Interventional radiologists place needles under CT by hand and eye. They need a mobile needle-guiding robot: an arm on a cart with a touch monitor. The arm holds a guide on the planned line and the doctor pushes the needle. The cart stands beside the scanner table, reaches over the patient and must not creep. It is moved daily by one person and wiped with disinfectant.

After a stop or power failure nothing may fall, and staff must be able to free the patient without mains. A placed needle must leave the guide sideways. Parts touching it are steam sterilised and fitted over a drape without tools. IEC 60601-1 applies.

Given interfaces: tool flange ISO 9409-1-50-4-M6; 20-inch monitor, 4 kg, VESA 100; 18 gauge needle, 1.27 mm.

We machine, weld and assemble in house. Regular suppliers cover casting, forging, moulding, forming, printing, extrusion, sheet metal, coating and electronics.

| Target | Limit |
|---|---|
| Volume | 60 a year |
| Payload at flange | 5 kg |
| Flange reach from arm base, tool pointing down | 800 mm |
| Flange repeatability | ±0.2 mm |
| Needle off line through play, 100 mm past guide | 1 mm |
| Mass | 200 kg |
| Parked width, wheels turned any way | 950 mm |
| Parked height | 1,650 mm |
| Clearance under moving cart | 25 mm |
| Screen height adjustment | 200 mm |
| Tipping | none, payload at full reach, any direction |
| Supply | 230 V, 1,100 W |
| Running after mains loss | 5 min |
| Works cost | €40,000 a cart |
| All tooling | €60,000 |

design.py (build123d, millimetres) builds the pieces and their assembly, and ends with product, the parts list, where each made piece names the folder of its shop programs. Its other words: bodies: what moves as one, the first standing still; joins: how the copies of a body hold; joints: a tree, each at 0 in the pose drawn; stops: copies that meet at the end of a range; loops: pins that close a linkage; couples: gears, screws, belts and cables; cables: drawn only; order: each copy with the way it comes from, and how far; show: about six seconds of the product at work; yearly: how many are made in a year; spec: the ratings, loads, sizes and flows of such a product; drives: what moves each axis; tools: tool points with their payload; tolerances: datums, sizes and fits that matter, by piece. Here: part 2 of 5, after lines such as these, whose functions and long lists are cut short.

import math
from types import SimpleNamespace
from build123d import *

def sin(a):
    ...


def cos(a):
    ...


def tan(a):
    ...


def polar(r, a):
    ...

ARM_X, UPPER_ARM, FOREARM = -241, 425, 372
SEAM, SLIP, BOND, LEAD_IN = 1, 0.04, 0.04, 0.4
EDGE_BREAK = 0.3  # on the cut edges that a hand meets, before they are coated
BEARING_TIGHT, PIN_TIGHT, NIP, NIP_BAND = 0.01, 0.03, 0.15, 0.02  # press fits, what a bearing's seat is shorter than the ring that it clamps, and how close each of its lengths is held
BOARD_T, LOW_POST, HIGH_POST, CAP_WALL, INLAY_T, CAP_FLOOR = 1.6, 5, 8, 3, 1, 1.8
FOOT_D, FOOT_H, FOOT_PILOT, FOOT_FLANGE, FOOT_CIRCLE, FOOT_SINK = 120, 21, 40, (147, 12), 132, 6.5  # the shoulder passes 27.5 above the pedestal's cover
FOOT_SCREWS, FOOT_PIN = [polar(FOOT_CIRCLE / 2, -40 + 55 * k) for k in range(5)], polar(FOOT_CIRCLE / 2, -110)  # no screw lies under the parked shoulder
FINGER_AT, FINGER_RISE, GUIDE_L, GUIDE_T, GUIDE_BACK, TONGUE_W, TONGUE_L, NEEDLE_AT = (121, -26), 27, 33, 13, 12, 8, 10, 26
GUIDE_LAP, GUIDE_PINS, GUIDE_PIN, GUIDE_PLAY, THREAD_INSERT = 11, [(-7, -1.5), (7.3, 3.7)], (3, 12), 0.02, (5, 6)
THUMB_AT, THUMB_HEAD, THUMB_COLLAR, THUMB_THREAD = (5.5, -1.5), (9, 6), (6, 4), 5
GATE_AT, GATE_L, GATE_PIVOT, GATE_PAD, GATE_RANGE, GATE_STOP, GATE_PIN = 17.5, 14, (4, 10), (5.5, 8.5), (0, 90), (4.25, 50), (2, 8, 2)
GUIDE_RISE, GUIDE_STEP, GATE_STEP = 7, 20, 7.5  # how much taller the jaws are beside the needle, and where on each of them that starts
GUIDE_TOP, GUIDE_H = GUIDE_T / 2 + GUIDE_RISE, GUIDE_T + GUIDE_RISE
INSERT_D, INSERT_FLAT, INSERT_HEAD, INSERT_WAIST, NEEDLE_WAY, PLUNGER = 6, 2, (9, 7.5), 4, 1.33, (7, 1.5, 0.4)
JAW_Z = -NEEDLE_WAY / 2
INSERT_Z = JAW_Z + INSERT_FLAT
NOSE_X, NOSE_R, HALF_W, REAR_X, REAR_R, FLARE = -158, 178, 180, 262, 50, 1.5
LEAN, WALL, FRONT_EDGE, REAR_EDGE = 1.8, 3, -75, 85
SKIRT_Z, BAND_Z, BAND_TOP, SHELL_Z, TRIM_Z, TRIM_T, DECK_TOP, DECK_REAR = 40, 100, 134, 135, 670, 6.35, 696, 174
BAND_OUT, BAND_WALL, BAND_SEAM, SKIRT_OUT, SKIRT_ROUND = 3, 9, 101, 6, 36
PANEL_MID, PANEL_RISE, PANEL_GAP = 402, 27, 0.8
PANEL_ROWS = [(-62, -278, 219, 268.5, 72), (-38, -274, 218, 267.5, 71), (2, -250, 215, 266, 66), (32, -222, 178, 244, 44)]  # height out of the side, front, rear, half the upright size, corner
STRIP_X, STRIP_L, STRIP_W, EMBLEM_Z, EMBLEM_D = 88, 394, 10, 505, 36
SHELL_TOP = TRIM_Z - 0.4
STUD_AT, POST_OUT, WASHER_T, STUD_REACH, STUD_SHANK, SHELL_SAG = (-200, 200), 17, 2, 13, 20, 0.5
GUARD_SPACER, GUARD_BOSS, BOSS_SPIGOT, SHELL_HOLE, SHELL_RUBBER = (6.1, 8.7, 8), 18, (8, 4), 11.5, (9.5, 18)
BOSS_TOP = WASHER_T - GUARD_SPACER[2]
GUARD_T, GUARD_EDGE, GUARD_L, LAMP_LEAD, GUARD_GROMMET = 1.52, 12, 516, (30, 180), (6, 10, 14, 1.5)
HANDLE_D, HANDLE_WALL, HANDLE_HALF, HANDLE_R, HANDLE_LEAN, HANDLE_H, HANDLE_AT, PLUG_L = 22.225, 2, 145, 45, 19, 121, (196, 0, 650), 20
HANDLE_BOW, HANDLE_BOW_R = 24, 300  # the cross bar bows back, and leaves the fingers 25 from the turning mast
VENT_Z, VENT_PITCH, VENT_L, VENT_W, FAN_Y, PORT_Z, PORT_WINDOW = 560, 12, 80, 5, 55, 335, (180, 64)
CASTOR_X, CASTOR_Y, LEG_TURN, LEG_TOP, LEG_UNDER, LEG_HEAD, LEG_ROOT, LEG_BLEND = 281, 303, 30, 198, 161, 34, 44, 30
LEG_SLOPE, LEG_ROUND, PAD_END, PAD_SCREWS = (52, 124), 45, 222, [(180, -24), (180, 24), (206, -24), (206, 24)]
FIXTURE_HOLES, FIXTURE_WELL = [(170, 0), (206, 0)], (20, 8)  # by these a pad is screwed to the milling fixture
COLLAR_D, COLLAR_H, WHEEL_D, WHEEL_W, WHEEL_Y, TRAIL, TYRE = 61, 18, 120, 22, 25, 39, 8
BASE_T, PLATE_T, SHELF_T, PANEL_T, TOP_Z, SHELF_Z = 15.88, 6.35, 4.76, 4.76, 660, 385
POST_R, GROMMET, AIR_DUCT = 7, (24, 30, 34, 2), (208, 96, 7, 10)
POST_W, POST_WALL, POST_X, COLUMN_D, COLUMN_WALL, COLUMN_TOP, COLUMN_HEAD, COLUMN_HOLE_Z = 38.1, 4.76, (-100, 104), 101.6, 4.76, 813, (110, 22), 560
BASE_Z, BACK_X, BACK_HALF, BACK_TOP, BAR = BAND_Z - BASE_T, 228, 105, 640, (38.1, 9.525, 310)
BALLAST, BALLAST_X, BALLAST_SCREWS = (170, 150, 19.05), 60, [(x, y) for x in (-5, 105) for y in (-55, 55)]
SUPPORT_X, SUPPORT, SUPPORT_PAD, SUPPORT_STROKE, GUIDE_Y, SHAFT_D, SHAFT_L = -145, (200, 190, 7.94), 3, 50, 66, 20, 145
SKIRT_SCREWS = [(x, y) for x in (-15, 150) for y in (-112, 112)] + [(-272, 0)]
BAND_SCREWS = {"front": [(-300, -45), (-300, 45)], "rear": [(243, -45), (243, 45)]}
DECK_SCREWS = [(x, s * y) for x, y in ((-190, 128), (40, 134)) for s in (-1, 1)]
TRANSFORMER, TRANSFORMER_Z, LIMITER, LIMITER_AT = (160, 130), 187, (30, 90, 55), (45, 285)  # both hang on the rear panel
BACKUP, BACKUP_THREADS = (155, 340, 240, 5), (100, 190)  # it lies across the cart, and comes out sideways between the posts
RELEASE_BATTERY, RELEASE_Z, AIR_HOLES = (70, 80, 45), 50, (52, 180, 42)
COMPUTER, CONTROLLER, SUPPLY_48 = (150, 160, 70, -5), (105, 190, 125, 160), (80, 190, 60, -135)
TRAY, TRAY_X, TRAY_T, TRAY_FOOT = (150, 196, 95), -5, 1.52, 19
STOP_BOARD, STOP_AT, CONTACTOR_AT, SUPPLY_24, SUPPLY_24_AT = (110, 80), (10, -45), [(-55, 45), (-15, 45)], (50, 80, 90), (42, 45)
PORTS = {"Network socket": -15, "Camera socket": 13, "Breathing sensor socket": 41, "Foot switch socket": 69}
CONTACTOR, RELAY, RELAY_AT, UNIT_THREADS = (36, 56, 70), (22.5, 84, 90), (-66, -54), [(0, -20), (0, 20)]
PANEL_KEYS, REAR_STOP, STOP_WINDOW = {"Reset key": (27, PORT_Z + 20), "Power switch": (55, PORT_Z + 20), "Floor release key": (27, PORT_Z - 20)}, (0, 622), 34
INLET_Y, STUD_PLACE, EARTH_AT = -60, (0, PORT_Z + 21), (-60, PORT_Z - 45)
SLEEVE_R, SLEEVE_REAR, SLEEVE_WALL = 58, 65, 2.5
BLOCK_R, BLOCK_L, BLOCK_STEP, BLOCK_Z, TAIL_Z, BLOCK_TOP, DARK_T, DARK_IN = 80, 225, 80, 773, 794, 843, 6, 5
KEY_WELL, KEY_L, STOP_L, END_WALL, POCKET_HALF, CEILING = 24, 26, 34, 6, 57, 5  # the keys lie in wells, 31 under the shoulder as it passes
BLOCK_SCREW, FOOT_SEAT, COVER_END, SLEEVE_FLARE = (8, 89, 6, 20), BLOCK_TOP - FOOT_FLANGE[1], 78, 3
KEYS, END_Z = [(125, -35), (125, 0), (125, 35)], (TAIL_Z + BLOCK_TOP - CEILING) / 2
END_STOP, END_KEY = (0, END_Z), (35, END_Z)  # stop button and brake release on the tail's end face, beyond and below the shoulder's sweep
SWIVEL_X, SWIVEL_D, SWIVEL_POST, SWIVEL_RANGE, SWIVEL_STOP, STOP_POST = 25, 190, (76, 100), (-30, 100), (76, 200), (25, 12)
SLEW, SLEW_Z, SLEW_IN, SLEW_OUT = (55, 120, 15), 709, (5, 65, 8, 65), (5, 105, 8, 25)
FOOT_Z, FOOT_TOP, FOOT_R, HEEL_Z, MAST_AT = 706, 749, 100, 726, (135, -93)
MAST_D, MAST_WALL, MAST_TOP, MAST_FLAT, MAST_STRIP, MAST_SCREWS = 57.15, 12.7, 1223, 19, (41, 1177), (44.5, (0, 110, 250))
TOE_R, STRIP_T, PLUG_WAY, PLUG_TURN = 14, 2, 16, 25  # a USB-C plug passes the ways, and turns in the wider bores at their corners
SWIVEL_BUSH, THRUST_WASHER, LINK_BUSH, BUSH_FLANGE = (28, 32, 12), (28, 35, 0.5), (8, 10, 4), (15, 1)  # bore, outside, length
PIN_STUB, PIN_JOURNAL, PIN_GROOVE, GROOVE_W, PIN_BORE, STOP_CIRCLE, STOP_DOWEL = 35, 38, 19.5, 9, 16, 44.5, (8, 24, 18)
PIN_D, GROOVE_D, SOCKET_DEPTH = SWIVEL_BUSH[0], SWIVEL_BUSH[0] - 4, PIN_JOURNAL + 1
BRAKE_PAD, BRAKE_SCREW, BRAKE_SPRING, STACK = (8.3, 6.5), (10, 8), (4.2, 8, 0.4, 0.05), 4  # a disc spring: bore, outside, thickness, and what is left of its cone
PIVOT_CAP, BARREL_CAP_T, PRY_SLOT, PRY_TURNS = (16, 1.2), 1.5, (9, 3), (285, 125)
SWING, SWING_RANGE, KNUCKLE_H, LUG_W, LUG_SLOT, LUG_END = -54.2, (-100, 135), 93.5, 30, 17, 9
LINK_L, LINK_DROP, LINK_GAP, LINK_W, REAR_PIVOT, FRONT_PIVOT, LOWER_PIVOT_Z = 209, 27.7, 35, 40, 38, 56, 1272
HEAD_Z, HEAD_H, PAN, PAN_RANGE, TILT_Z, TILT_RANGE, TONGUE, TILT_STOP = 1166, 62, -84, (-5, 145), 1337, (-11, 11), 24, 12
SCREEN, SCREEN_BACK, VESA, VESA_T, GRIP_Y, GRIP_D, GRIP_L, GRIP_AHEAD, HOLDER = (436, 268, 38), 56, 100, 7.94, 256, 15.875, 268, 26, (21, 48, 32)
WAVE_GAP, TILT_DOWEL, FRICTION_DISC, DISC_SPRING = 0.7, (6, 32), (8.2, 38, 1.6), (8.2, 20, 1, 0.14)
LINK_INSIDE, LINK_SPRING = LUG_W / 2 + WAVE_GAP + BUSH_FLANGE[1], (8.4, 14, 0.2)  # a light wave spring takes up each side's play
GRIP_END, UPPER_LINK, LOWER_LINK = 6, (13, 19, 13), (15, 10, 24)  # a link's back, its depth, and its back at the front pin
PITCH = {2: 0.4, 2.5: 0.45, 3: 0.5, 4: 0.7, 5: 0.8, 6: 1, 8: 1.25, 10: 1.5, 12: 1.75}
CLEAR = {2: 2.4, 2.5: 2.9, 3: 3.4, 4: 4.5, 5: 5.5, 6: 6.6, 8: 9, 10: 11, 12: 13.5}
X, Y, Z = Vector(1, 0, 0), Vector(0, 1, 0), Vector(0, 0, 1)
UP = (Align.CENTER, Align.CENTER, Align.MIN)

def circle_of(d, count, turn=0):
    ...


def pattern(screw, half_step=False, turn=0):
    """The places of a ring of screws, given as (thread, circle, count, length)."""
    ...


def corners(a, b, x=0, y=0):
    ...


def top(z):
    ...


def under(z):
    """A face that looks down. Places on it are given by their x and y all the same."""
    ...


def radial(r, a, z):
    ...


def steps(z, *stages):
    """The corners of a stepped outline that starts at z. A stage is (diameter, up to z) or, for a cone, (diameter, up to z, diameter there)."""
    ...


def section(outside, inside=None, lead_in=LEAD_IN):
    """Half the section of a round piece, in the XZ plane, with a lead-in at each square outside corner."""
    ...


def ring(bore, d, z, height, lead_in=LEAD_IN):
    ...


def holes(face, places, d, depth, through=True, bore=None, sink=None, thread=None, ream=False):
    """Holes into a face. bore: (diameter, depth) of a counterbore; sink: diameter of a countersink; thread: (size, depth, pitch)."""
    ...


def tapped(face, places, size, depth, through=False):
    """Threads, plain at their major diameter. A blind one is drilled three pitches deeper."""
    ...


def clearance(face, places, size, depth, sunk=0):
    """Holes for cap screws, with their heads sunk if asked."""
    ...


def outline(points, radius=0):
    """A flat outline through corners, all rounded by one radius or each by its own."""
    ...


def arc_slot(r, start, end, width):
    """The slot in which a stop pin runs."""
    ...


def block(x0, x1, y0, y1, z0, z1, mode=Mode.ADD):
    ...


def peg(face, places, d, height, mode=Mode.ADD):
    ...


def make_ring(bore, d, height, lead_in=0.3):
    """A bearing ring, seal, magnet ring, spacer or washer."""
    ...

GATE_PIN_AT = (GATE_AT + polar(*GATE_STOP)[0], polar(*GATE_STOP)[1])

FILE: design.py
def make_needle_guide():
    """The fixed jaw. It goes onto the tongue's two pins through the drape's port, without a tool, and the thumb screw draws it home by a steel thread. The insert's seat is open toward the gate."""
    with BuildPart() as guide:
        side, heel, root, face = TONGUE_W / 2, 0.5 - GUIDE_LAP, TONGUE_L + 2.5, under(JAW_Z)
        extrude(Plane.XZ.offset(GUIDE_T / 2) * outline([(heel, side), (root, side), (root, JAW_Z), (GUIDE_L, JAW_Z), (GUIDE_L, GUIDE_BACK), (heel, GUIDE_BACK)], [0, 2.5, 0, 1, 4, 0]), -GUIDE_H)
        block(-GUIDE_L, GUIDE_STEP, GUIDE_T / 2, 2 * GUIDE_TOP, -GUIDE_L, GUIDE_L, Mode.SUBTRACT)
        holes(Plane((0, GUIDE_TOP, INSERT_Z), X, Y), [(NEEDLE_AT, 0)], INSERT_D, GUIDE_H, ream=True)
        holes(under(side), GUIDE_PINS, GUIDE_PIN[0] + GUIDE_PLAY, GUIDE_BACK - side, ream=True)
        tapped(under(side), [THUMB_AT], THREAD_INSERT[0], GUIDE_BACK - side, through=True)
        holes(face, [(GATE_AT, 0)], GATE_PIVOT[0] + PIN_TIGHT, GUIDE_BACK - JAW_Z, ream=True)
        tapped(top(GUIDE_BACK), [(GATE_AT, 0)], *THREAD_INSERT)
        holes(face, [GATE_PIN_AT], GATE_PIN[0] - PIN_TIGHT / 2, GATE_PIN[1] - GATE_PIN[2] + 1, through=False, ream=True)
        tapped(top(GUIDE_BACK), [(NEEDLE_AT, 0)], 3, GUIDE_BACK - INSERT_Z - INSERT_D / 2 + 0.5, through=True)
    return guide.part


GATE_T, GATE_THREAD, GATE_HEAD = 5.3, 9, (9, 10)  # the gate at its pivot, and its screw's thread and knurled head


def make_needle_gate():
    """The moving jaw closes the insert's groove. Half a turn frees its screw, a finger swings it up, and the arm then leaves the placed needle sideways. Both jaws are sterilised."""
    with BuildPart() as gate:
        extrude(nosed(0, GUIDE_T / 2, GATE_L, 2), -GATE_PAD[1])
        extrude(outline([(GATE_STEP, 0), (GATE_L, 0), (GATE_L, GUIDE_TOP), (GATE_STEP, GUIDE_TOP)], [0, 0, 2, 0.5]), -GATE_PAD[1])
        block(-GUIDE_T, GATE_PAD[0], -GUIDE_T, GUIDE_T, -GATE_PAD[1], -GATE_T, Mode.SUBTRACT)
        extrude(stop_slot(*GATE_STOP, GATE_RANGE, GATE_PIN[0]), -GATE_PIN[2] - 0.5, mode=Mode.SUBTRACT)
        holes(top(0), [(0, 0)], GATE_PIVOT[0] + PIN_TIGHT, GATE_T, ream=True)
    return gate.part


def make_needle_insert():
    """Sterile, for an 18 gauge needle, whose groove is open toward the gate. Two fingers pull it out by its waist, against the ball in its dimple"""
    with BuildPart() as insert:
        head, height = INSERT_HEAD
        revolve(section(steps(-GUIDE_H, (INSERT_D - SLIP / 2, 0), (head, height)), None, 0.3))
        revolve(ring(INSERT_D, head, (height - INSERT_WAIST) / 2, INSERT_WAIST, 0), mode=Mode.SUBTRACT)
        holes(top(height), [(0, INSERT_FLAT - NEEDLE_WAY / 2)], 1.3, 2, through=False, sink=4)
        holes(radial(INSERT_D / 2, -90, -GUIDE_TOP), [(0, 0)], 1.4, 0.2, through=False)
        block(-head, head, INSERT_FLAT, head, -GUIDE_H, height, Mode.SUBTRACT)
        block(-NEEDLE_WAY / 2, NEEDLE_WAY / 2, INSERT_FLAT - NEEDLE_WAY, head, -GUIDE_H, height, Mode.SUBTRACT)
    return insert.part


# ---------------------------------------------------------------- Cabinet


def nosed(centre, r, rear, corner, flare=0):
    """A plan with a half-round nose toward -x and two rounded rear corners. Its sides may open toward the rear."""
    a = (centre - r * sin(flare), r * cos(flare))
    half = a[1] + (rear - a[0]) * tan(flare)
    with BuildSketch() as shape:
        with BuildLine():
            ThreePointArc(a, (centre - r, 0), (a[0], -a[1]))
            Polyline((a[0], -a[1]), (rear, -half), (rear, half), a)
        make_face()
        if corner:
            fillet(shape.vertices().group_by(Axis.X)[-1], corner)
    face = shape.face()
    return face if face.normal_at().Z > 0 else -face


def plan(grow=0):
    """The cabinet's plan at the top of the band, grown all round."""
    return nosed(NOSE_X - NOSE_R + HALF_W, HALF_W + grow, REAR_X + grow, REAR_R + grow)


def lean_at(z):
    """How far the cabinet has leant in at a height."""
    return (z - BAND_TOP) * tan(LEAN)


def cabinet(shape, grow, start=BAND_Z, end=DECK_TOP):
    return Solid.extrude_taper(top(start) * shape(grow - lean_at(start)), (0, 0, end - start), LEAN)


def front_form(wall=0, *ends):
    """The sides open a little, so that the shell leaves its forming tool."""
    return cabinet(lambda g: nosed(NOSE_X, NOSE_R + g, 0, 0, FLARE), -wall, *ends)


def rear_form(wall=0, *ends):
    def shape(g):
        near, far = (HALF_W + g - (x - REAR_EDGE) * tan(FLARE) for x in (0, REAR_X + g))
        return outline([(0, -near), (REAR_X + g, -far), (REAR_X + g, far), (0, near)], [0, REAR_R + g, REAR_R + g, 0])

    with BuildPart() as form:
        add(cabinet(shape, -wall, *ends))
        split(bisect_by=Plane((REAR_EDGE, 0, SHELL_TOP - wall), z_dir=(sin(FLARE), 0, cos(FLARE))), keep=Keep.BOTTOM)
        fillet([e for e in form.faces().sort_by(Axis.Z)[-1].edges() if e.center().X > REAR_EDGE], 7 - wall)
    return form.part


def side(way):
    """The leaning side of the cabinet, at half height, with z pointing out. way: -1 left, 1 right."""
    return Plane((0, way * (HALF_W - lean_at(PANEL_MID)), PANEL_MID), X, (0, way * cos(LEAN), sin(LEAN)))


def stud_places(x):
    return [(x, v) for v in STUD_AT]


EMBLEM = Plane((NOSE_X - NOSE_R + lean_at(EMBLEM_Z), 0, EMBLEM_Z), Y, (cos(LEAN), 0, -sin(LEAN)))  # z points into the cabinet
HANDLE = Plane(HANDLE_AT, (cos(HANDLE_LEAN), 0, -sin(HANDLE_LEAN)), (sin(HANDLE_LEAN), 0, cos(HANDLE_LEAN)))
HANDLE_LEGS = [(0, -HANDLE_HALF), (0, HANDLE_HALF)]


def make_front_shell():
    with BuildPart() as shell:
        add(front_form())
        add(front_form(WALL), mode=Mode.SUBTRACT)
        block(-REAR_X * 2, FRONT_EDGE, -REAR_X, REAR_X, SHELL_Z, SHELL_TOP, Mode.INTERSECT)
        holes(Plane(EMBLEM.origin - X, Y, -X), [(0, 0)], EMBLEM_D, 10)
        for way in (-1, 1):
            holes(side(way).offset(1), stud_places(POST_X[0]), SHELL_HOLE, WALL + 3)
    return shell.part


def rear_openings():
    """Vents, and the windows for the sockets and the second stop button, seen from behind"""
    with BuildSketch() as openings:
        with Locations((0, VENT_Z)):
            with GridLocations(2 * FAN_Y, VENT_PITCH, 2, 7):
                SlotOverall(VENT_L, VENT_W)
        with Locations((0, PORT_Z)):
            RectangleRounded(*PORT_WINDOW, 10)
        with Locations(REAR_STOP):
            Circle(STOP_WINDOW / 2)
    return openings.sketch


def make_rear_cover():
    with BuildPart() as cover:
        add(rear_form())
        add(rear_form(WALL), mode=Mode.SUBTRACT)
        block(REAR_EDGE, REAR_X * 2, -REAR_X, REAR_X, SHELL_Z, DECK_TOP, Mode.INTERSECT)
        extrude(Plane.YZ.offset(BACK_X) * rear_openings(), REAR_X - BACK_X, mode=Mode.SUBTRACT)
        holes(HANDLE.offset(28), HANDLE_LEGS, 23.5, 22)
        for way in (-1, 1):
            holes(side(way).offset(1), stud_places(POST_X[1]), SHELL_HOLE, WALL + 3)
    return cover.part


def panel_form(wall=0, deeper=0):
    """The raised panel in its side's own frame: a bevelled outline whose face follows the nose."""
    rows = [(PANEL_ROWS[0][0] - deeper, *(a + (a - b) * deeper / (PANEL_ROWS[1][0] - PANEL_ROWS[0][0]) for a, b in zip(PANEL_ROWS[0][1:], PANEL_ROWS[1][1:]))), *PANEL_ROWS[1:]]
    sections = []
    for k, (height, front, rear, half, corner) in enumerate(rows):
        bevels = list(zip(rows, rows[1:]))[max(k - 1, 0):k + 1]
        drop = 0.4 * wall * (len(bevels) - 1)
        leans = [[math.atan2(abs(a[n] - b[n]), b[0] - a[0]) for a, b in bevels] for n in (1, 2, 3)]
        ahead, behind, aside = (sum(wall - drop * math.sin(a) for a in lean) / sum(map(math.cos, lean)) for lean in leans)  # the wall is measured square to the bevel
        x0, x1, y, tight = front + ahead, rear - behind, half - aside, corner - aside - wall / 7
        sections.append((top(height - drop) * outline([(x0, -y), (x1, -y), (x1, y), (x0, y)], [tight, corner - aside, corner - aside, tight])).outer_wire())
    r = HALF_W - lean_at(PANEL_MID) + PANEL_RISE
    with BuildPart() as form:
        add(Solid.make_loft(sections, ruled=True))
        fillet([e for e in form.edges() if e.bounding_box().size.Z < 0.01 and abs(e.center().Z - rows[2][0]) < WALL], 12 - wall)
        extrude(Plane.XZ * Pos(0, PANEL_RISE - r) * nosed(NOSE_X - NOSE_R + HALF_W, r - wall, REAR_X, 0), PANEL_MID, both=True, mode=Mode.INTERSECT)
        flat, curved = form.faces().sort_by(Axis.Z)[-1], form.faces().sort_by_distance((NOSE_X - 30, 0, PANEL_RISE))[0]
        fillet(set(flat.edges()) ^ set(curved.edges()), 9 - wall)
    return form.part


def make_side_panel(way):
    with BuildPart() as panel:
        add(panel_form())
        add(panel_form(WALL, 1), mode=Mode.SUBTRACT)
        add(cabinet(plan, PANEL_GAP).moved(side(way).location.inverse()), mode=Mode.SUBTRACT)
        with BuildSketch(top(PANEL_RISE)):
            with Locations((STRIP_X, 0)):
                SlotOverall(STRIP_L, STRIP_W, rotation=90)
        extrude(amount=-WALL, mode=Mode.SUBTRACT)
    return panel.part


def make_guard():
    """Closes the mains bay behind a side panel, and comes off only with a spanner. Its clinched spacers are bolted to the frame's bosses, metal on metal, which earths it"""
    with BuildPart() as guard:
        with BuildSketch():
            with Locations((sum(POST_X) / 2, 0)):
                RectangleRounded(POST_X[1] - POST_X[0] + 2 * GUARD_EDGE, GUARD_L, GUARD_EDGE)
        extrude(amount=GUARD_T)
        holes(top(GUARD_T), [p for x in POST_X for p in stud_places(x)], GUARD_SPACER[1] - 0.08, GUARD_T)
        holes(top(GUARD_T), [LAMP_LEAD], GUARD_GROMMET[1], GUARD_T)
    return guard.part


def skirt_form(wall=0, deeper=0):
    with BuildPart() as form:
        extrude(top(BAND_Z - SEAM + deeper) * plan(SKIRT_OUT - wall + deeper * tan(3)), BAND_Z - SEAM + deeper - SKIRT_Z - wall, dir=-Z, taper=3)
        fillet(form.faces().sort_by(Axis.Z)[0].edges(), SKIRT_ROUND - wall)
    return form.part


def make_skirt():
    with BuildPart() as skirt:
        add(skirt_form())
        add(skirt_form(WALL, 1), mode=Mode.SUBTRACT)
        with BuildSketch(top(SKIRT_Z)):
            with Locations((SUPPORT_X, 0)):
                RectangleRounded(SUPPORT[0] + 6, SUPPORT[1] + 6, 33)
        extrude(amount=WALL, mode=Mode.SUBTRACT)
        holes(under(SKIRT_Z), SKIRT_SCREWS, 7, WALL)
    return skirt.part


def deck_plan(grow=0):
    return nosed(NOSE_X - NOSE_R + HALF_W, HALF_W - round(lean_at(TRIM_Z)) + grow, DECK_REAR + grow, max(35 + grow, 10))


STOP_PIN = (SWIVEL_X + polar(*SWIVEL_STOP)[0], polar(*SWIVEL_STOP)[1])


def make_deck():
    with BuildPart() as deck:
        z = TRIM_Z + TRIM_T
        extrude(top(z) * deck_plan(), DECK_TOP - z)
        chamfer(deck.faces().sort_by(Axis.Z)[-1].edges(), 2)
        peg(top(z), [(ARM_X, 0)], COLUMN_HEAD[0] + 1, DECK_TOP - z, Mode.SUBTRACT)
        peg(top(z), [(SWIVEL_X, 0)], SWIVEL_POST[1] + 2, DECK_TOP - z, Mode.SUBTRACT)
        peg(top(z), [STOP_PIN], STOP_POST[0] + 3, DECK_TOP - z, Mode.SUBTRACT)
        tapped(under(z), DECK_SCREWS, 5, 13.5)
    return deck.part


def make_trim():
    with BuildPart() as trim:
        extrude(deck_plan(0.5), TRIM_T)
        extrude(nosed(ARM_X + 38, 98, DECK_REAR - 40, 20, 2), TRIM_T, mode=Mode.SUBTRACT)
        holes(top(TRIM_T), DECK_SCREWS, 6.6, TRIM_T)
    return trim.part


def make_handle():
    with BuildPart() as handle:
        way = [Vector(p) for p in ((0, -HANDLE_HALF, 0), (0, -HANDLE_HALF, HANDLE_H), (HANDLE_BOW, 0, HANDLE_H), (0, HANDLE_HALF, HANDLE_H), (0, HANDLE_HALF, 0))]
        with BuildLine() as path:
            end = way[0]
            for a, b, c, r in zip(way, way[1:], way[2:], (HANDLE_R, HANDLE_BOW_R, HANDLE_R)):
                before, after = (b - a).normalized(), (c - b).normalized()
                back = r * tan(before.get_angle(after) / 2)
                straight, end = Line(end, b - before * back), b + after * back
                TangentArc(straight @ 1, end, tangent=before)
            Line(end, way[-1])
        with BuildSketch():
            with Locations(HANDLE_LEGS[0]):
                Circle(HANDLE_D / 2)
                Circle(HANDLE_D / 2 - HANDLE_WALL, mode=Mode.SUBTRACT)
        sweep(path=path.line)
    return handle.part


def make_handle_plug():
    with BuildPart() as plug:
        revolve(ring(0, HANDLE_D - 2 * HANDLE_WALL - 0.1, 0, PLUG_L, 2))  # chamfered for a weld that is dressed flush
        tapped(under(0), [(0, 0)], 8, PLUG_L, through=True)
    return plug.part


LAMP_Z, LAMP_SCREWS, LAMP_BOARD, LAMP_PLUG = 16, [(-21, 0), (21, 0)], (50, 36), (0, -12)


def make_diffuser():
    """The window of the lit emblem, and the holder of its board."""
    with BuildPart() as diffuser:
        here = EMBLEM.location.inverse()
        peg(top(WALL), [(0, 0)], LAMP_BOARD[0] + 2, 7)
        peg(top(WALL + 6), LAMP_SCREWS, 8, LAMP_Z - WALL - 6)
        add(front_form(WALL).moved(here), mode=Mode.INTERSECT)
        add(Solid.make_cylinder(EMBLEM_D / 2 - 0.3, 8) & front_form().moved(here))
        peg(top(WALL), [(0, 0)], EMBLEM_D - 5, LAMP_Z, Mode.SUBTRACT)
        holes(top(LAMP_Z), LAMP_SCREWS, 2.2, 8.5, through=False)
    return diffuser.part


def make_board(size, screws):
    with BuildPart() as board:
        with BuildSketch():
            Rectangle(*size)
        extrude(amount=BOARD_T)
        holes(top(BOARD_T), screws, 3.2, BOARD_T)
    return board.part


# ---------------------------------------------------------------- Legs


def leg(end, way):
    """A leg's frame: on the floor under its castor, x toward the cabinet. end: -1 front, 1 rear."""
    return Plane((end * CASTOR_X, way * CASTOR_Y, 0), (-end * sin(LEG_TURN), -way * cos(LEG_TURN), 0), Z)


def pad_screws(way, places=PAD_SCREWS):
    return [tuple(leg(end, way).from_local_coords((*p, 0)))[:2] for end in (-1, 1) for p in places]


def outrigger_plan(way):
    """Two legs that flow into the band between them, each with a pad inside the cabinet."""
    flare = math.degrees(math.atan2(LEG_ROOT - LEG_HEAD, LEG_SLOPE[1]))
    stems = [nosed(0, LEG_HEAD, PAD_END, 12, flare).moved(leg(end, way).location) for end in (-1, 1)]
    rim, hollow = plan(BAND_OUT), plan(BAND_OUT - BAND_WALL) - stems
    beyond = Face.make_rect(4 * CASTOR_X, 2 * CASTOR_Y).moved(Pos(0, -way * (CASTOR_Y - BAND_SEAM))) - stems
    blended = Face((rim + stems).face().outer_wire().offset_2d(LEG_BLEND).offset_2d(-LEG_BLEND))
    face = (blended - hollow - beyond).face()
    return face if face.normal_at().Z > 0 else -face


def leg_profile(end, way, high, low, beyond):
    """All that lies over or under a leg's S-curve, in its half of the cart."""
    far = 2 * PAD_END if beyond > high else LEG_SLOPE[1] + LEG_ROUND
    shape = outline([(-2 * LEG_HEAD, high), (LEG_SLOPE[0], high), (LEG_SLOPE[1], low), (far, low), (far, beyond), (-2 * LEG_HEAD, beyond)], [0, LEG_ROUND, LEG_ROUND, 0, 0, 0])
    width = CASTOR_X if beyond > high else 2 * LEG_ROOT
    cutter = Solid.extrude(Plane.XZ.offset(-width) * shape, (0, -2 * width, 0)).moved(leg(end, way).location)
    return cutter & Solid.make_box(2 * CASTOR_X, 4 * CASTOR_Y, 2 * LEG_TOP, Plane((-CASTOR_X + end * CASTOR_X, -2 * CASTOR_Y, 0)))


def outrigger_form(way, stock=0):
    with BuildPart() as form:
        extrude(top(BAND_Z - stock) * outrigger_plan(way), LEG_TOP - BAND_Z + 5, taper=1)
        for end in (-1, 1):
            add(leg_profile(end, way, LEG_TOP, BAND_TOP, LEG_TOP + 10), mode=Mode.SUBTRACT)
    return form.part


def make_outrigger(way):
    with BuildPart() as outrigger:
        add(outrigger_form(way))
        for end in (-1, 1):
            add(leg_profile(end, way, LEG_UNDER, BAND_Z, BAND_Z - 10), mode=Mode.SUBTRACT)
        tapped(under(LEG_UNDER), [(end * CASTOR_X, way * CASTOR_Y) for end in (-1, 1)], 12, 22)
        tapped(under(BAND_Z), pad_screws(way), 8, 20)
        holes(under(BAND_Z), pad_screws(way, FIXTURE_HOLES), CLEAR[6], BAND_TOP - BAND_Z)
        holes(under(BAND_Z), pad_screws(way, FIXTURE_HOLES), *FIXTURE_WELL, through=False)
    return outrigger.part


def make_band(end):
    """Closes the band between the outriggers."""
    screws = BAND_SCREWS[end]
    with BuildPart() as band:
        extrude(top(BAND_Z) * plan(BAND_OUT), BAND_TOP - BAND_Z, taper=1)
        extrude(top(BAND_Z + 6) * plan(BAND_OUT - 5), BAND_TOP, mode=Mode.SUBTRACT)
        x = screws[0][0]
        inner = x - math.copysign(7, x)
        block(*sorted((inner, 2 * x)), 0.5 - BAND_SEAM, BAND_SEAM - 0.5, BAND_Z, BAND_TOP, Mode.INTERSECT)
        clearance(top(BAND_Z + 6), screws, 5, 6)
    return band.part


def make_castor_collar():
    return make_ring(12.5, COLLAR_D, COLLAR_H, 1)


# ---------------------------------------------------------------- Frame

TOP_UNDER = TOP_Z - PLATE_T
TOP_REAR = HANDLE_AT[0] - BAR[0] / 2 / cos(HANDLE_LEAN) + (TOP_UNDER - HANDLE_AT[2]) * tan(HANDLE_LEAN)
SHELF_HALF = HALF_W - lean_at(SHELF_Z) - (POST_OUT + POST_W) / cos(LEAN)
POST_ENDS = [(z - PANEL_MID + (POST_OUT + POST_W / 2) * sin(LEAN)) / cos(LEAN) for z in (BAND_Z, TOP_UNDER)]
GUIDES = [(SUPPORT_X, -GUIDE_Y), (SUPPORT_X, GUIDE_Y)]
ACTUATOR_SCREWS = corners(56, 56, SUPPORT_X)
TRANSFORMER_SCREWS = corners(TRANSFORMER[0] - 18, TRANSFORMER[0] - 18, 0, TRANSFORMER_Z)
BACKUP_SCREWS, LIMITER_SCREWS = corners(*BACKUP_THREADS, BACKUP[3]), [(LIMITER_AT[0] + y, LIMITER_AT[1]) for _, y in UNIT_THREADS]
TRAY_SCREWS = corners(TRAY[0] - 40, TRAY[1] + TRAY_FOOT + 2, TRAY_X)
FANS = [(-FAN_Y, VENT_Z), (FAN_Y, VENT_Z)]
BACK = Plane.YZ.offset(BACK_X)
WIRE_WAY = (88.5, 0)


def bush_screws():
    return [(x + a, y + b) for x, y in GUIDES for a, b in circle_of(43, 4, 45)]


def unit_screws(unit):
    return corners(unit[0] - 56, unit[1] + 14, unit[3])


def make_base_plate():
    with BuildPart() as plate:
        extrude(top(BASE_Z) * plan(-4), BASE_T)
        peg(top(BASE_Z), [(SUPPORT_X, 0), *GUIDES], 28, BASE_T, Mode.SUBTRACT)
        peg(top(BASE_Z), [(AIR_HOLES[1], way * AIR_HOLES[2]) for way in (-1, 1)], AIR_HOLES[0], BASE_T, Mode.SUBTRACT)  # cooling air
        face = top(BAND_Z)
        clearance(face, pad_screws(-1) + pad_screws(1), 8, BASE_T)
        tapped(face, BALLAST_SCREWS, 8, BASE_T, through=True)
        tapped(face, [*SKIRT_SCREWS, *BAND_SCREWS["front"], *BAND_SCREWS["rear"], *bush_screws(), *ACTUATOR_SCREWS], 5, BASE_T, through=True)
        clearance(face, BACKUP_SCREWS, 5, BASE_T)
    return plate.part


def make_ballast():
    with BuildPart() as ballast:
        extrude(outline([corners(*BALLAST[:2], BALLAST_X)[k] for k in (0, 2, 3, 1)], 12), BALLAST[2])
        clearance(top(BALLAST[2]), BALLAST_SCREWS, 8, BALLAST[2])
    return ballast.part

def make_post():
    """Leans with the cabinet's side. Its outer face looks toward -y."""
    with BuildPart() as post:
        with BuildSketch(top(POST_ENDS[0] - 5)):
            RectangleRounded(POST_W, POST_W, POST_R)
            RectangleRounded(POST_W - 2 * POST_WALL, POST_W - 2 * POST_WALL, POST_R - POST_WALL, mode=Mode.SUBTRACT)
        extrude(amount=POST_ENDS[1] - POST_ENDS[0] + 10)
        for z, keep in zip(POST_ENDS, (Keep.TOP, Keep.BOTTOM)):
            split(bisect_by=Plane((0, 0, z), z_dir=(0, -sin(LEAN), cos(LEAN))), keep=keep)
        holes(Plane.XZ.offset(POST_W / 2), stud_places(0), BOSS_SPIGOT[0], POST_WALL)
    return post.part


def make_guard_boss():
    """Welded to a post. Its face and its thread are left bare."""
    with BuildPart() as boss:
        height = POST_OUT + BOSS_TOP
        revolve(section(steps(-BOSS_SPIGOT[1], (BOSS_SPIGOT[0] - 0.1, 0), (GUARD_BOSS, height))))
        tapped(top(height), [(0, 0)], 5, height + BOSS_SPIGOT[1], through=True)
    return boss.part


def make_column():
    with BuildPart() as column:
        revolve(ring(COLUMN_D - 2 * COLUMN_WALL, COLUMN_D, BAND_Z, COLUMN_TOP - COLUMN_HEAD[1] - BAND_Z, 0))
        holes(radial(COLUMN_D / 2, 0, COLUMN_HOLE_Z), [(0, 0)], GROMMET[1], COLUMN_WALL + 3)
    return column.part


def make_column_head():
    with BuildPart() as head:
        z = COLUMN_TOP - COLUMN_HEAD[1]
        revolve(section(steps(z - 4, (COLUMN_D - 2 * COLUMN_WALL - 0.6, z), (COLUMN_HEAD[0] - 0.3, COLUMN_TOP)), steps(z - 4, (50, COLUMN_TOP))))
        tapped(top(COLUMN_TOP), pattern(BLOCK_SCREW, True), BLOCK_SCREW[0], 16)
    return head.part


def make_shelf():
    with BuildPart() as shelf:
        extrude(outline([(-180, -SHELF_HALF), (BACK_X, -SHELF_HALF), (BACK_X, SHELF_HALF), (-180, SHELF_HALF)], 8), SHELF_T)
        peg(top(0), [WIRE_WAY], GROMMET[1], SHELF_T, Mode.SUBTRACT)
        tapped(top(SHELF_T), [*TRAY_SCREWS, *(p for unit in (COMPUTER, CONTROLLER, SUPPLY_48) for p in unit_screws(unit))], 5, SHELF_T, through=True)
    return shelf.part


def make_top_plate():
    with BuildPart() as plate:
        extrude(nosed(NOSE_X - NOSE_R + HALF_W, HALF_W - 26, TOP_REAR, 8), PLATE_T)
        peg(top(0), [(ARM_X, 0)], COLUMN_D + 0.2, PLATE_T, Mode.SUBTRACT)
        peg(top(0), [(SWIVEL_X, 0)], 40, PLATE_T, Mode.SUBTRACT)
        peg(top(0), [(-120, 0)], 90, PLATE_T, Mode.SUBTRACT)
        clearance(top(PLATE_T), DECK_SCREWS + [(SWIVEL_X + x, y) for x, y in pattern(SLEW_IN)], 5, PLATE_T)
        holes(top(PLATE_T), [STOP_PIN], STOP_POST[1] + 0.5, PLATE_T)
    return plate.part


def make_stop_post():
    """Its nose runs in a slot under the mast's foot."""
    return make_round(TOP_UNDER + 1, (STOP_POST[1], TOP_Z), (STOP_POST[0], DECK_TOP - 0.5), (STOP_POST[1], FOOT_Z + 8))


def fan_screws():
    return [p for y, z in FANS for p in corners(71.5, 71.5, y, z)[::3]]


INLET_CUT, INLET_SCREWS = (47.5, 27.5), [(INLET_Y, PORT_Z - 20), (INLET_Y, PORT_Z + 20)]


def make_rear_panel():
    """Carries the transformer, the fans, the sockets and the switches. Its x is the cart's y, its y the height."""
    with BuildPart() as panel:
        extrude(outline([(-BACK_HALF, BAND_Z), (BACK_HALF, BAND_Z), (BACK_HALF, BACK_TOP), (-BACK_HALF, BACK_TOP)], [0, 0, 8, 8]), PANEL_T)
        peg(top(0), FANS, 76, PANEL_T, Mode.SUBTRACT)
        peg(top(0), [*((y, PORT_Z) for y in PORTS.values()), *PANEL_KEYS.values(), REAR_STOP], 16.3, PANEL_T, Mode.SUBTRACT)
        with BuildSketch():
            with Locations((INLET_Y, PORT_Z)):
                RectangleRounded(*INLET_CUT, 2)
        extrude(amount=PANEL_T, mode=Mode.SUBTRACT)
        for size, places in ((3, INLET_SCREWS), (4, [*fan_screws(), EARTH_AT]), (5, TRANSFORMER_SCREWS), (6, [STUD_PLACE])):
            tapped(top(PANEL_T), places, size, PANEL_T, through=True)
        clearance(top(PANEL_T), LIMITER_SCREWS, 4, PANEL_T)
    return panel.part


def make_air_duct():
    """Fills most of the gap between the rear panel and the cover's vents, so that the fans draw their air from outside."""
    with BuildPart() as duct:
        width, height, wall, depth = AIR_DUCT
        with BuildSketch():
            RectangleRounded(width, height, wall + 2)
            RectangleRounded(width - 2 * wall, height - 2 * wall, 2, mode=Mode.SUBTRACT)
        extrude(amount=depth)
    return duct.part


def make_handle_bar():
    with BuildPart() as bar:
        block(-BAR[0] / 2, BAR[0] / 2, -BAR[2] / 2, BAR[2] / 2, -BAR[1], 0)
        clearance(top(0), HANDLE_LEGS, 8, BAR[1])
    return bar.part


STOP_SCREWS = corners(STOP_BOARD[0] - 10, STOP_BOARD[1] - 10)


def tray_unit_screws():
    return [(x + a, y + b) for x, y in (*CONTACTOR_AT, SUPPLY_24_AT, RELAY_AT) for a, b in UNIT_THREADS]


TRAY_SIDE = Plane((TRAY_X, TRAY[1] / 2, RELEASE_Z), Z, Y)


def make_tray():
    """A bridge over the computer, for the stop circuit. The release battery hangs on its side."""
    with BuildPart() as tray:
        t, half, height, toe = TRAY_T, TRAY[1] / 2, TRAY[2], TRAY[1] / 2 + TRAY_FOOT
        right = [((toe, 0), 0), ((toe, t), 0), ((half, t), t), ((half, height), 2 * t)]
        left_in = [((half - t, height - t), t), ((half - t, 0), 2 * t)]
        loop = right + [((-y, z), r) for (y, z), r in right[::-1] + left_in[::-1]] + left_in
        extrude(Plane.YZ.offset(TRAY_X) * outline([p for p, _ in loop], [r for _, r in loop]), TRAY[0] / 2, both=True)
        clearance(top(t), TRAY_SCREWS, 5, t)
        clearance(top(height), tray_unit_screws(), 4, t)
        clearance(TRAY_SIDE, UNIT_THREADS, 4, t)
        clearance(top(height), [(STOP_AT[0] + x, STOP_AT[1] + y) for x, y in STOP_SCREWS], 3, t)
    return tray.part


SUPPORT_SCREWS = [(0, -GUIDE_Y), (0, 0), (0, GUIDE_Y)]


def make_floor_plate():
    with BuildPart() as plate:
        with BuildSketch():
            RectangleRounded(*SUPPORT[:2], 30)
        extrude(amount=SUPPORT[2])
        holes(under(0), SUPPORT_SCREWS, CLEAR[8], SUPPORT[2], sink=18)
    return plate.part


def make_floor_pad():
    with BuildPart() as pad:
        with BuildSketch():
            RectangleRounded(*SUPPORT[:2], 30)
        extrude(amount=SUPPORT_PAD)
    return pad.part


def make_guide_shaft():
    with BuildPart() as shaft:
        revolve(ring(0, SHAFT_D - SLIP, 0, SHAFT_L, 1))
        tapped(under(0), [(0, 0)], 8, 16)
    return shaft.part


# ---------------------------------------------------------------- Pedestal, about the arm's axis


def make_sleeve():
    with BuildPart() as sleeve:
        extrude(top(DECK_TOP) * nosed(0, SLEEVE_R, SLEEVE_REAR, 12), BLOCK_Z - DECK_TOP)
        extrude(top(DECK_TOP) * nosed(0, SLEEVE_R + SLEEVE_FLARE, SLEEVE_REAR + SLEEVE_FLARE, 12 + SLEEVE_FLARE), 2 * SLEEVE_FLARE, taper=35)
        extrude(top(DECK_TOP) * nosed(0, SLEEVE_R - SLEEVE_WALL, SLEEVE_REAR - SLEEVE_WALL, 12 - SLEEVE_WALL), BLOCK_Z - DECK_TOP, mode=Mode.SUBTRACT)
    return sleeve.part


DUCT = 14
TAIL_SCREWS = [(x, way * y) for x, y in ((BLOCK_STEP + 14, 62), (BLOCK_L - 29, 65)) for way in (-1, 1)]
TAIL_END = Plane.YZ.offset(BLOCK_L)


def make_pedestal_block():
    with BuildPart() as pedestal:
        extrude(top(TAIL_Z) * nosed(0, BLOCK_R, BLOCK_L, 25), BLOCK_TOP - TAIL_Z)
        extrude(top(BLOCK_Z) * nosed(0, BLOCK_R, BLOCK_STEP, 15), TAIL_Z - BLOCK_Z)
        peg(top(BLOCK_Z), [(0, 0)], COLUMN_HEAD[0], COLUMN_TOP - BLOCK_Z, Mode.SUBTRACT)
        near, far = BLOCK_STEP + 24, BLOCK_L - END_WALL
        extrude(top(TAIL_Z) * outline([(near, -POCKET_HALF), (far, -POCKET_HALF), (far, POCKET_HALF), (near, POCKET_HALF)], 9), BLOCK_TOP - CEILING - TAIL_Z, mode=Mode.SUBTRACT)
        peg(top(COLUMN_TOP), [(0, 0)], FOOT_PILOT, BLOCK_TOP - COLUMN_TOP, Mode.SUBTRACT)
        peg(top(FOOT_SEAT), [(0, 0)], FOOT_FLANGE[0] + 0.6, FOOT_FLANGE[1], Mode.SUBTRACT)
        with BuildSketch(top(BLOCK_TOP)):
            with Locations(((BLOCK_STEP + 24) / 2, 0)):
                SlotCenterToCenter(BLOCK_STEP + 24, DUCT)
        extrude(amount=-FOOT_FLANGE[1] - DUCT, mode=Mode.SUBTRACT)  # the switches' cable
        clearance(top(FOOT_SEAT), pattern(BLOCK_SCREW, True), BLOCK_SCREW[0], FOOT_SEAT - COLUMN_TOP, BLOCK_SCREW[0] + 1)
        tapped(top(FOOT_SEAT), FOOT_SCREWS, 6, 17)
        holes(top(FOOT_SEAT), [FOOT_PIN], 6 - PIN_TIGHT, 9, through=False, ream=True)
        holes(TAIL_END, [END_STOP, END_KEY], 16.5, END_WALL)
        holes(top(BLOCK_TOP), KEYS, 16.5, CEILING)
        tapped(under(TAIL_Z), TAIL_SCREWS, 4, 9)
    return pedestal.part


def dark_plate(shape, z, way):
    extrude(top(z) * shape, DARK_T, dir=(0, 0, way), taper=25)


def dark_top(x0, x1, y0, y1):
    """A part of the dark plate on the pedestal."""
    dark_plate(nosed(0, BLOCK_R - DARK_IN, BLOCK_L - DARK_IN, 25 - DARK_IN), BLOCK_TOP, 1)
    block(x0, x1, y0, y1, BLOCK_TOP, BLOCK_TOP + DARK_T, Mode.INTERSECT)


def make_foot_cover(way):
    """The two halves hide the screws of the arm's foot. Their seams are"""
    with BuildPart() as cover:
        dark_top(-BLOCK_R, COVER_END, 0.1, BLOCK_R)
        peg(top(BLOCK_TOP), [(0, 0)], FOOT_D + 0.8, DARK_T, Mode.SUBTRACT)
        if way < 0:
            mirror(about=Plane.XZ, mode=Mode.REPLACE)
    return cover.part


def make_block_top():
    with BuildPart() as plate:
        dark_top(COVER_END + 0.2, BLOCK_L, -BLOCK_R, BLOCK_R)
        holes(top(BLOCK_TOP + DARK_T), KEYS, KEY_WELL, DARK_T)
        with BuildSketch(top(BLOCK_TOP)):
            with Locations((BLOCK_L - 48, 0)):
                with GridLocations(34, 32, 2, 4):
                    RectangleRounded(31, 29, 4)
        extrude(amount=DARK_T / 2, mode=Mode.SUBTRACT)  # ribbed underneath against curling
    return plate.part


def make_block_collar():
    with BuildPart() as collar:
        dark_plate(nosed(0, BLOCK_R - DARK_IN, BLOCK_STEP - DARK_IN, 15 - DARK_IN), BLOCK_Z, -1)
        extrude(top(BLOCK_Z) * nosed(0, SLEEVE_R + 0.4, SLEEVE_REAR + 0.4, 12.4), -DARK_T, mode=Mode.SUBTRACT)
    return collar.part


def make_tail_cover():
    with BuildPart() as cover:
        half, rear = BLOCK_R - DARK_IN, BLOCK_L - DARK_IN
        dark_plate(outline([(BLOCK_STEP + 0.5, -half), (rear, -half), (rear, half), (BLOCK_STEP + 0.5, half)], [0, 20, 20, 0]), TAIL_Z, -1)
        holes(under(TAIL_Z - DARK_T), TAIL_SCREWS, CLEAR[4], DARK_T, sink=9)
    return cover.part


# ---------------------------------------------------------------- Mast and monitor arm


def stop_slot(r, pin_at, travel, pin):
    """The slot of a piece that turns through travel about a fixed pin. It is 0.5 wider than the pin."""
    short = math.degrees(0.25 / r)
    return arc_slot(r, pin_at - travel[1] + short, pin_at - travel[0] - short, pin + 0.5)


def make_swivel_post():
    with BuildPart() as post:
        revolve(section(steps(TOP_Z, (SWIVEL_POST[1], DECK_TOP), (SWIVEL_POST[0], SLEW_Z), (SLEW[0] - SLIP, SLEW_Z + 4)), steps(TOP_Z, (40, SLEW_Z + 4))))
        clearance(top(SLEW_Z), pattern(SLEW_IN), SLEW_IN[0], SLEW_Z - TOP_Z)
    return post.part


DISC_T, FELT = 4.76, (170, 186, 6.35)  # the mast's foot squeezes the felt by a sixth, and it holds with about 20 N m


def make_swivel_disc():
    """Its tongue runs along the deck to the column's sleeve."""
    with BuildPart() as disc:
        half = SLEEVE_R + SLEEVE_FLARE
        Cylinder(SWIVEL_D / 2, DISC_T, align=UP)
        block(ARM_X + SLEEVE_REAR + SLEEVE_FLARE + 0.5 - SWIVEL_X, 0, -half, half, 0, DISC_T)
        peg(top(0), [(0, 0)], SWIVEL_POST[0] + 1, DISC_T, Mode.SUBTRACT)
        peg(top(0), [polar(*SWIVEL_STOP)], STOP_POST[1] + 1.5, DISC_T, Mode.SUBTRACT)
    return disc.part


def mast_screws(x=0, y=0):
    return [(x + a, y + b) for a, b in (polar(MAST_SCREWS[0] / 2, turn) for turn in MAST_SCREWS[1])]


FOOT_REAR, MAST_WAY = MAST_AT[0] - MAST_FLAT - 1, math.degrees(math.atan2(MAST_AT[1], MAST_AT[0]))
SLEW_TURN = MAST_WAY + 180 / SLEW_OUT[2]


def foot_plan():
    with BuildSketch() as shape:
        Circle(FOOT_R)
        add(outline([polar(FOOT_R, 217), (-16, -145), (FOOT_REAR, -145), (FOOT_REAR, -55), polar(FOOT_R, 13)], [0, 25, 16, 0, 0]))
    return shape.sketch


def make_mast_foot():
    with BuildPart() as foot:
        extrude(top(FOOT_Z) * foot_plan(), FOOT_TOP - FOOT_Z)
        peg(top(HEEL_Z), [MAST_AT], MAST_D, FOOT_TOP - HEEL_Z)
        fillet([e for e in foot.edges().filter_by(Axis.Z) if abs(e.center().X - FOOT_REAR) < 0.01 and abs(e.center().Y - MAST_AT[1]) < MAST_D / 2], 8.5)
        seat = SLEW_Z + SLEW[2]
        peg(top(FOOT_Z), [(0, 0)], SLEW[1] + SLIP, seat - FOOT_Z, Mode.SUBTRACT)
        peg(top(FOOT_Z), [(0, 0)], SLEW_OUT[1] - 14, FOOT_TOP - 8 - FOOT_Z, Mode.SUBTRACT)
        with BuildSketch(top(FOOT_Z)):
            SlotCenterPoint((MAST_AT[0] / 2, MAST_AT[1] / 2), MAST_AT, DUCT)
        extrude(amount=FOOT_TOP - 8 - FOOT_Z, mode=Mode.SUBTRACT)
        extrude(top(FOOT_Z) * outline([(-20, -80), (55, -70), (100, -100), (100, -133), (-10, -133), (-38, -95)], 9), FOOT_TOP - 8 - FOOT_Z, mode=Mode.SUBTRACT)
        extrude(top(FOOT_Z) * stop_slot(*SWIVEL_STOP, SWIVEL_RANGE, STOP_POST[1]), 9, mode=Mode.SUBTRACT)
        holes(top(FOOT_TOP), [MAST_AT], 20, FOOT_TOP - HEEL_Z)
        clearance(top(FOOT_TOP), mast_screws(*MAST_AT), 6, FOOT_TOP - HEEL_Z)
        tapped(under(seat), pattern(SLEW_OUT, turn=SLEW_TURN), SLEW_OUT[0], 17)
    return foot.part


def make_heel():
    """Rounds off the mast's lower end and hides its screws."""
    with BuildPart() as heel:
        with Locations((0, 0, FOOT_Z + 1)):
            Cylinder(MAST_D / 2, HEEL_Z - FOOT_Z - 1, align=UP)
        fillet(heel.edges().sort_by(Axis.Z)[0], 14)
        block(-MAST_D, 0.3 - MAST_FLAT - 1, -MAST_D, MAST_D, FOOT_Z, HEEL_Z, Mode.SUBTRACT)
        peg(top(HEEL_Z - 6.5), mast_screws(), 10.6, 6.5, Mode.SUBTRACT)
    return heel.part


def arch(width, start, end):
    with BuildSketch() as shape:
        with Locations((0, (start + end - width / 2) / 2)):
            Rectangle(width, end - width / 2 - start)
        with Locations((0, end - width / 2)):
            Circle(width / 2)
    return shape.sketch


MAST_FACE = Plane((-MAST_FLAT, 0, 0), -Y, -X)
SWING_PIN, PAN_PIN, STOP_SLOT = SWING + 90, 0, STOP_DOWEL[1] - STOP_DOWEL[2]


def make_mast():
    with BuildPart() as mast:
        revolve(ring(MAST_D - 2 * MAST_WALL, MAST_D, FOOT_TOP, MAST_TOP - FOOT_TOP, EDGE_BREAK))
        extrude(MAST_FACE * arch(MAST_STRIP[0] + 3, FOOT_TOP - 1, MAST_STRIP[1] + 1.5), MAST_D, mode=Mode.SUBTRACT)
        tapped(under(FOOT_TOP), mast_screws(), 6, 15)
        holes(top(MAST_TOP), [polar(STOP_CIRCLE / 2, SWING_PIN)], STOP_DOWEL[0] - PIN_TIGHT, STOP_DOWEL[2] + 1, through=False, ream=True)
    return mast.part


def make_mast_strip():
    with BuildPart() as strip:
        extrude(arch(MAST_STRIP[0], FOOT_TOP + 0.5, MAST_STRIP[1]), STRIP_T)
    return strip.part


def make_mast_toe():
    """Blends the strip into the foot."""
    with BuildPart() as toe:
        half, edge = MAST_STRIP[0] / 2, 1
        block(-TOE_R - edge, 0, -half, half, 0, TOE_R + edge)
        peg(Plane.XZ.offset(-half), [(-TOE_R - edge, TOE_R + edge)], 2 * TOE_R, 2 * half, Mode.SUBTRACT)
    return toe.part


def make_swivel_pin():
    """Bonded into the piece below. The piece above turns on it in two bushes and on a thrust washer; a sprung pad runs in its groove, brakes it and keeps it on"""
    with BuildPart() as pin:
        end, groove = SEAM + PIN_JOURNAL, SEAM + PIN_GROOVE
        revolve(section(steps(-PIN_STUB, (MAST_D - 2 * MAST_WALL - 0.15, 0), (THRUST_WASHER[1], SEAM - THRUST_WASHER[2]), (PIN_D - SLIP, end)), steps(-PIN_STUB, (PIN_BORE, end)), 1))
        revolve(ring(GROOVE_D, PIN_D, groove - GROOVE_W / 2, GROOVE_W, 0), mode=Mode.SUBTRACT)
    return pin.part


def make_brake_pad():
    return make_round(0, BRAKE_PAD)


def swivel_socket(pin_at, travel, way_top):
    """The underside of a piece that turns on a swivel pin: the bushes' seat, stop slot, cable way and the brake's hole"""
    size, length = BRAKE_SCREW
    peg(top(0), [(0, 0)], SWIVEL_BUSH[1], SOCKET_DEPTH, Mode.SUBTRACT)
    extrude(stop_slot(STOP_CIRCLE / 2, pin_at, travel, STOP_DOWEL[0]), STOP_SLOT, mode=Mode.SUBTRACT)
    holes(under(SOCKET_DEPTH), [(0, 0)], PLUG_TURN, way_top - SOCKET_DEPTH, through=False)
    tapped(radial(MAST_D / 2, 180, PIN_GROOVE), [(0, 0)], size, length + 2 * PITCH[size])


def lugged_barrel(height, pivot, pins, lug, way_z):
    """A barrel with a slotted lug toward +x for the links' two pins."""
    with BuildSketch(top(lug[0])) as shape:
        Circle(MAST_D / 2)
        with Locations(((pivot + LUG_END) / 2, 0)):
            Rectangle(pivot + LUG_END, LUG_W)
        fillet([v for v in shape.vertices() if 1 < v.X < MAST_D / 2], 6.5)
        with Locations((pivot + 12, 0)):
            SlotOverall(56, LUG_SLOT, mode=Mode.SUBTRACT)
    extrude(shape.sketch, lug[1] - lug[0])
    if lug[0]:
        peg(top(0), [(0, 0)], MAST_D, lug[0])
    if lug[1] < height:
        peg(top(lug[1]), [(0, 0)], MAST_D, height - lug[1])
    holes(Plane.XZ.offset(LUG_W / 2), [(pivot, z) for z in pins], 8 - PIN_TIGHT, LUG_W, ream=True)
    holes(Plane.YZ.offset(pivot), [(0, way_z)], PLUG_WAY, pivot)


KNUCKLE_Z = MAST_TOP + SEAM
REAR_PINS = [LOWER_PIVOT_Z - KNUCKLE_Z + k * LINK_GAP for k in (0, 1)]
FRONT_PINS = [LOWER_PIVOT_Z - LINK_L * sin(LINK_DROP) - HEAD_Z + k * LINK_GAP for k in (0, 1)]
POST_Z, HEAD_FLOOR = HEAD_Z + HEAD_H + SEAM, HEAD_H - PIN_STUB - 1
HEAD_WAY = HEAD_FLOOR - 2 - PLUG_WAY / 2  # the cable's way leaves a wall of 2 under the swivel pin's bore


def make_knuckle():
    with BuildPart() as knuckle:
        lugged_barrel(KNUCKLE_H, REAR_PIVOT, REAR_PINS, (REAR_PINS[0] - 12, KNUCKLE_H), sum(REAR_PINS) / 2)
        swivel_socket(SWING_PIN - SWING, SWING_RANGE, (sum(REAR_PINS) + PLUG_WAY) / 2 + 1)
    return knuckle.part


def make_head():
    with BuildPart() as head:
        lugged_barrel(HEAD_H, FRONT_PIVOT, FRONT_PINS, (0, FRONT_PINS[1] + 12), HEAD_WAY)
        peg(top(HEAD_FLOOR), [(0, 0)], MAST_D - 2 * MAST_WALL, HEAD_H - HEAD_FLOOR, Mode.SUBTRACT)
        holes(top(HEAD_FLOOR), [(0, 0)], PLUG_TURN, 15, through=False)
        holes(top(HEAD_H), [polar(STOP_CIRCLE / 2, PAN_PIN + 180)], STOP_DOWEL[0] - PIN_TIGHT, STOP_DOWEL[2] + 1, through=False, ream=True)
    return head.part


def make_link(back, depth, nose):
    """A channel, with its back toward +z."""
    with BuildPart() as link:
        end = LUG_END + 2
        shape = [(-end, -LUG_END), (LUG_END, -LUG_END), (30, -depth), (LINK_L - 30, -depth), (LINK_L - LUG_END, -LUG_END), (LINK_L + end, -LUG_END), (LINK_L + end, nose), (-end, back)]
        extrude(Plane.XZ * outline(shape, [LUG_END, 10, 10, 10, 10, LUG_END, back - 1, back - 1]), LINK_W / 2, both=True)
        gap = LINK_INSIDE
        block(-2 * LUG_END, LINK_L + 2 * LUG_END, -gap, gap, -2 * depth, back - 3, Mode.SUBTRACT)
        for x in (0, LINK_L):
            with BuildSketch(top(0)):
                with Locations((x, 0)):
                    RectangleRounded(50, 2 * gap, 6.5)
            extrude(amount=nose, mode=Mode.SUBTRACT)
        holes(Plane.XZ.offset(LINK_W / 2), [(0, 0), (LINK_L, 0)], LINK_BUSH[1], LINK_W, ream=True)
    return link.part


def make_pivot_cap():
    """Covers the end of a link's pin."""
    with BuildPart() as cap:
        d, t = PIVOT_CAP
        revolve(section(steps(0, (d, t - 0.4), (d, t, d - 0.8)), None, 0))
        peg(top(0), [(0, 0)], LINK_BUSH[1], 0.3, Mode.SUBTRACT)
    return cap.part


def make_barrel_cap():
    """Closes the knuckle's top and the head's underside, and has a slot to pry it off by."""
    with BuildPart() as cap:
        with BuildSketch():
            Circle(MAST_D / 2)
            with Locations((MAST_D / 2, 0)):
                RectangleRounded(2 * PRY_SLOT[1], PRY_SLOT[0], 1, mode=Mode.SUBTRACT)
        extrude(amount=BARREL_CAP_T)
    return cap.part


TILT_H, POST_BASE, POST_NECK, CLEVIS_R, CHEEK_T, LINING_T = TILT_Z - POST_Z, 44, 40, 19, 7.94, FRICTION_DISC[2]
CLEVIS_FRONT, CLEVIS_HALF = SCREEN_BACK - VESA_T, TONGUE / 2 + LINING_T + CHEEK_T
CLEVIS_SCREWS, POST_EXIT = corners(30, 22), 60
CLEVIS_ROOT, CLEVIS_STEP, CHEEK_PLAY, CHEEK_PIN, CHEEK_PINS = 34, 25.5, 0.5, (4, 16), [(29.5, -12), (29.5, 12)]
CHEEK_FACE = TONGUE / 2 + LINING_T


def make_monitor_post():
    """Behind the monitor"""
    with BuildPart() as post:
        revolve(section(steps(0, (MAST_D, POST_BASE), (POST_NECK, TILT_H + CLEVIS_R))))
        for way in (-1, 1):
            block(-POST_NECK, POST_NECK, *sorted((way * TONGUE / 2, way * POST_NECK)), TILT_H - 30, 2 * TILT_H, Mode.SUBTRACT)
        swivel_socket(PAN_PIN - PAN, PAN_RANGE, POST_EXIT + PLUG_WAY / 2 + 1)
        holes(radial(POST_NECK / 2, 0, POST_EXIT), [(0, 0)], PLUG_WAY, POST_NECK / 2)
        holes(Plane.XZ.offset(TONGUE / 2), [(0, TILT_H)], 8.2, TONGUE)
        holes(Plane.XZ.offset(TONGUE / 2), [(0, TILT_H + TILT_STOP)], TILT_DOWEL[0] - PIN_TIGHT, TONGUE, ream=True)
    return post.part


def make_clevis():
    """Tilts on the post's tongue between two friction discs. One cheek is a loose piece, so that the springs have no fork to bend"""
    with BuildPart() as clevis:
        step = CHEEK_FACE - CHEEK_PLAY
        extrude(Plane.XZ * nosed(0, CLEVIS_R, CLEVIS_FRONT, 0), CLEVIS_HALF, both=True)
        for end, start in ((CLEVIS_ROOT, step), (CLEVIS_STEP, -CHEEK_FACE)):
            block(-CLEVIS_R, end, start, CLEVIS_HALF, -CLEVIS_R, CLEVIS_R, Mode.SUBTRACT)
        extrude(Plane.XZ * stop_slot(TILT_STOP, 90, TILT_RANGE, TILT_DOWEL[0]), CLEVIS_HALF, mode=Mode.SUBTRACT)
        holes(Plane.XZ.offset(CLEVIS_HALF), [(0, 0)], 8.2, CHEEK_T)
        holes(Plane((0, step, 0), X, Y), CHEEK_PINS, CHEEK_PIN[0] - PIN_TIGHT, CHEEK_PIN[1] / 2 + 1, through=False, ream=True)
        tapped(Plane.YZ.offset(CLEVIS_FRONT), CLEVIS_SCREWS, 5, 9.5)
    return clevis.part


def make_loose_cheek():
    """Slides on the clevis's two pins, and follows the discs as they wear"""
    with BuildPart() as cheek:
        extrude(nosed(0, CLEVIS_R, CLEVIS_ROOT - CHEEK_PLAY, 2), CHEEK_T)
        holes(top(CHEEK_T), [(0, 0)], 8.2, CHEEK_T)
        holes(top(CHEEK_T), CHEEK_PINS, CHEEK_PIN[0] + 0.1, CHEEK_T)
    return cheek.part


HOLDER_SCREW_Y = SCREEN[0] / 2 + 12
HOLDER_SCREWS = corners(2 * HOLDER_SCREW_Y, 16)


def make_monitor_plate():
    """VESA 100, with two arms for the grips."""
    with BuildPart() as plate:
        with BuildSketch():
            RectangleRounded(VESA + 20, VESA + 20, 8)
            RectangleRounded(2 * HOLDER_SCREW_Y + 20, HOLDER[2], 2)
        extrude(amount=VESA_T)
        clearance(top(VESA_T), corners(VESA, VESA) + HOLDER_SCREWS, 4, VESA_T)
        holes(top(VESA_T), CLEVIS_SCREWS, CLEAR[5], VESA_T, sink=11.4)
    return plate.part


def make_grip_holder():
    """About its grip. Its pad lies against the monitor plate, toward -x."""
    with BuildPart() as holder:
        inner = HOLDER_SCREW_Y - GRIP_Y
        extrude(top(0) * outline([(-GRIP_AHEAD, inner - 10), (12 - GRIP_AHEAD, inner - 10), polar(HOLDER[0] / 2, -18), polar(HOLDER[0] / 2, 140), (-GRIP_AHEAD, inner + 10)]), HOLDER[2] / 2, both=True)
        Cylinder(HOLDER[0] / 2, HOLDER[1])
        holes(top(HOLDER[1] / 2), [(0, 0)], 16, HOLDER[1])
        tapped(Plane((-GRIP_AHEAD, 0, 0), Y, -X), [(inner, -8), (inner, 8)], 4, 9.5)
    return holder.part


def make_grip():
    with BuildPart() as grip:
        Cylinder(GRIP_D / 2, GRIP_L)
        fillet(grip.edges().filter_by(GeomType.CIRCLE), GRIP_END)
    return grip.part


# ---------------------------------------------------------------- Bought parts


def hexagon(across):
    return Face(Wire.make_polygon(circle_of(across / cos(30), 6)))
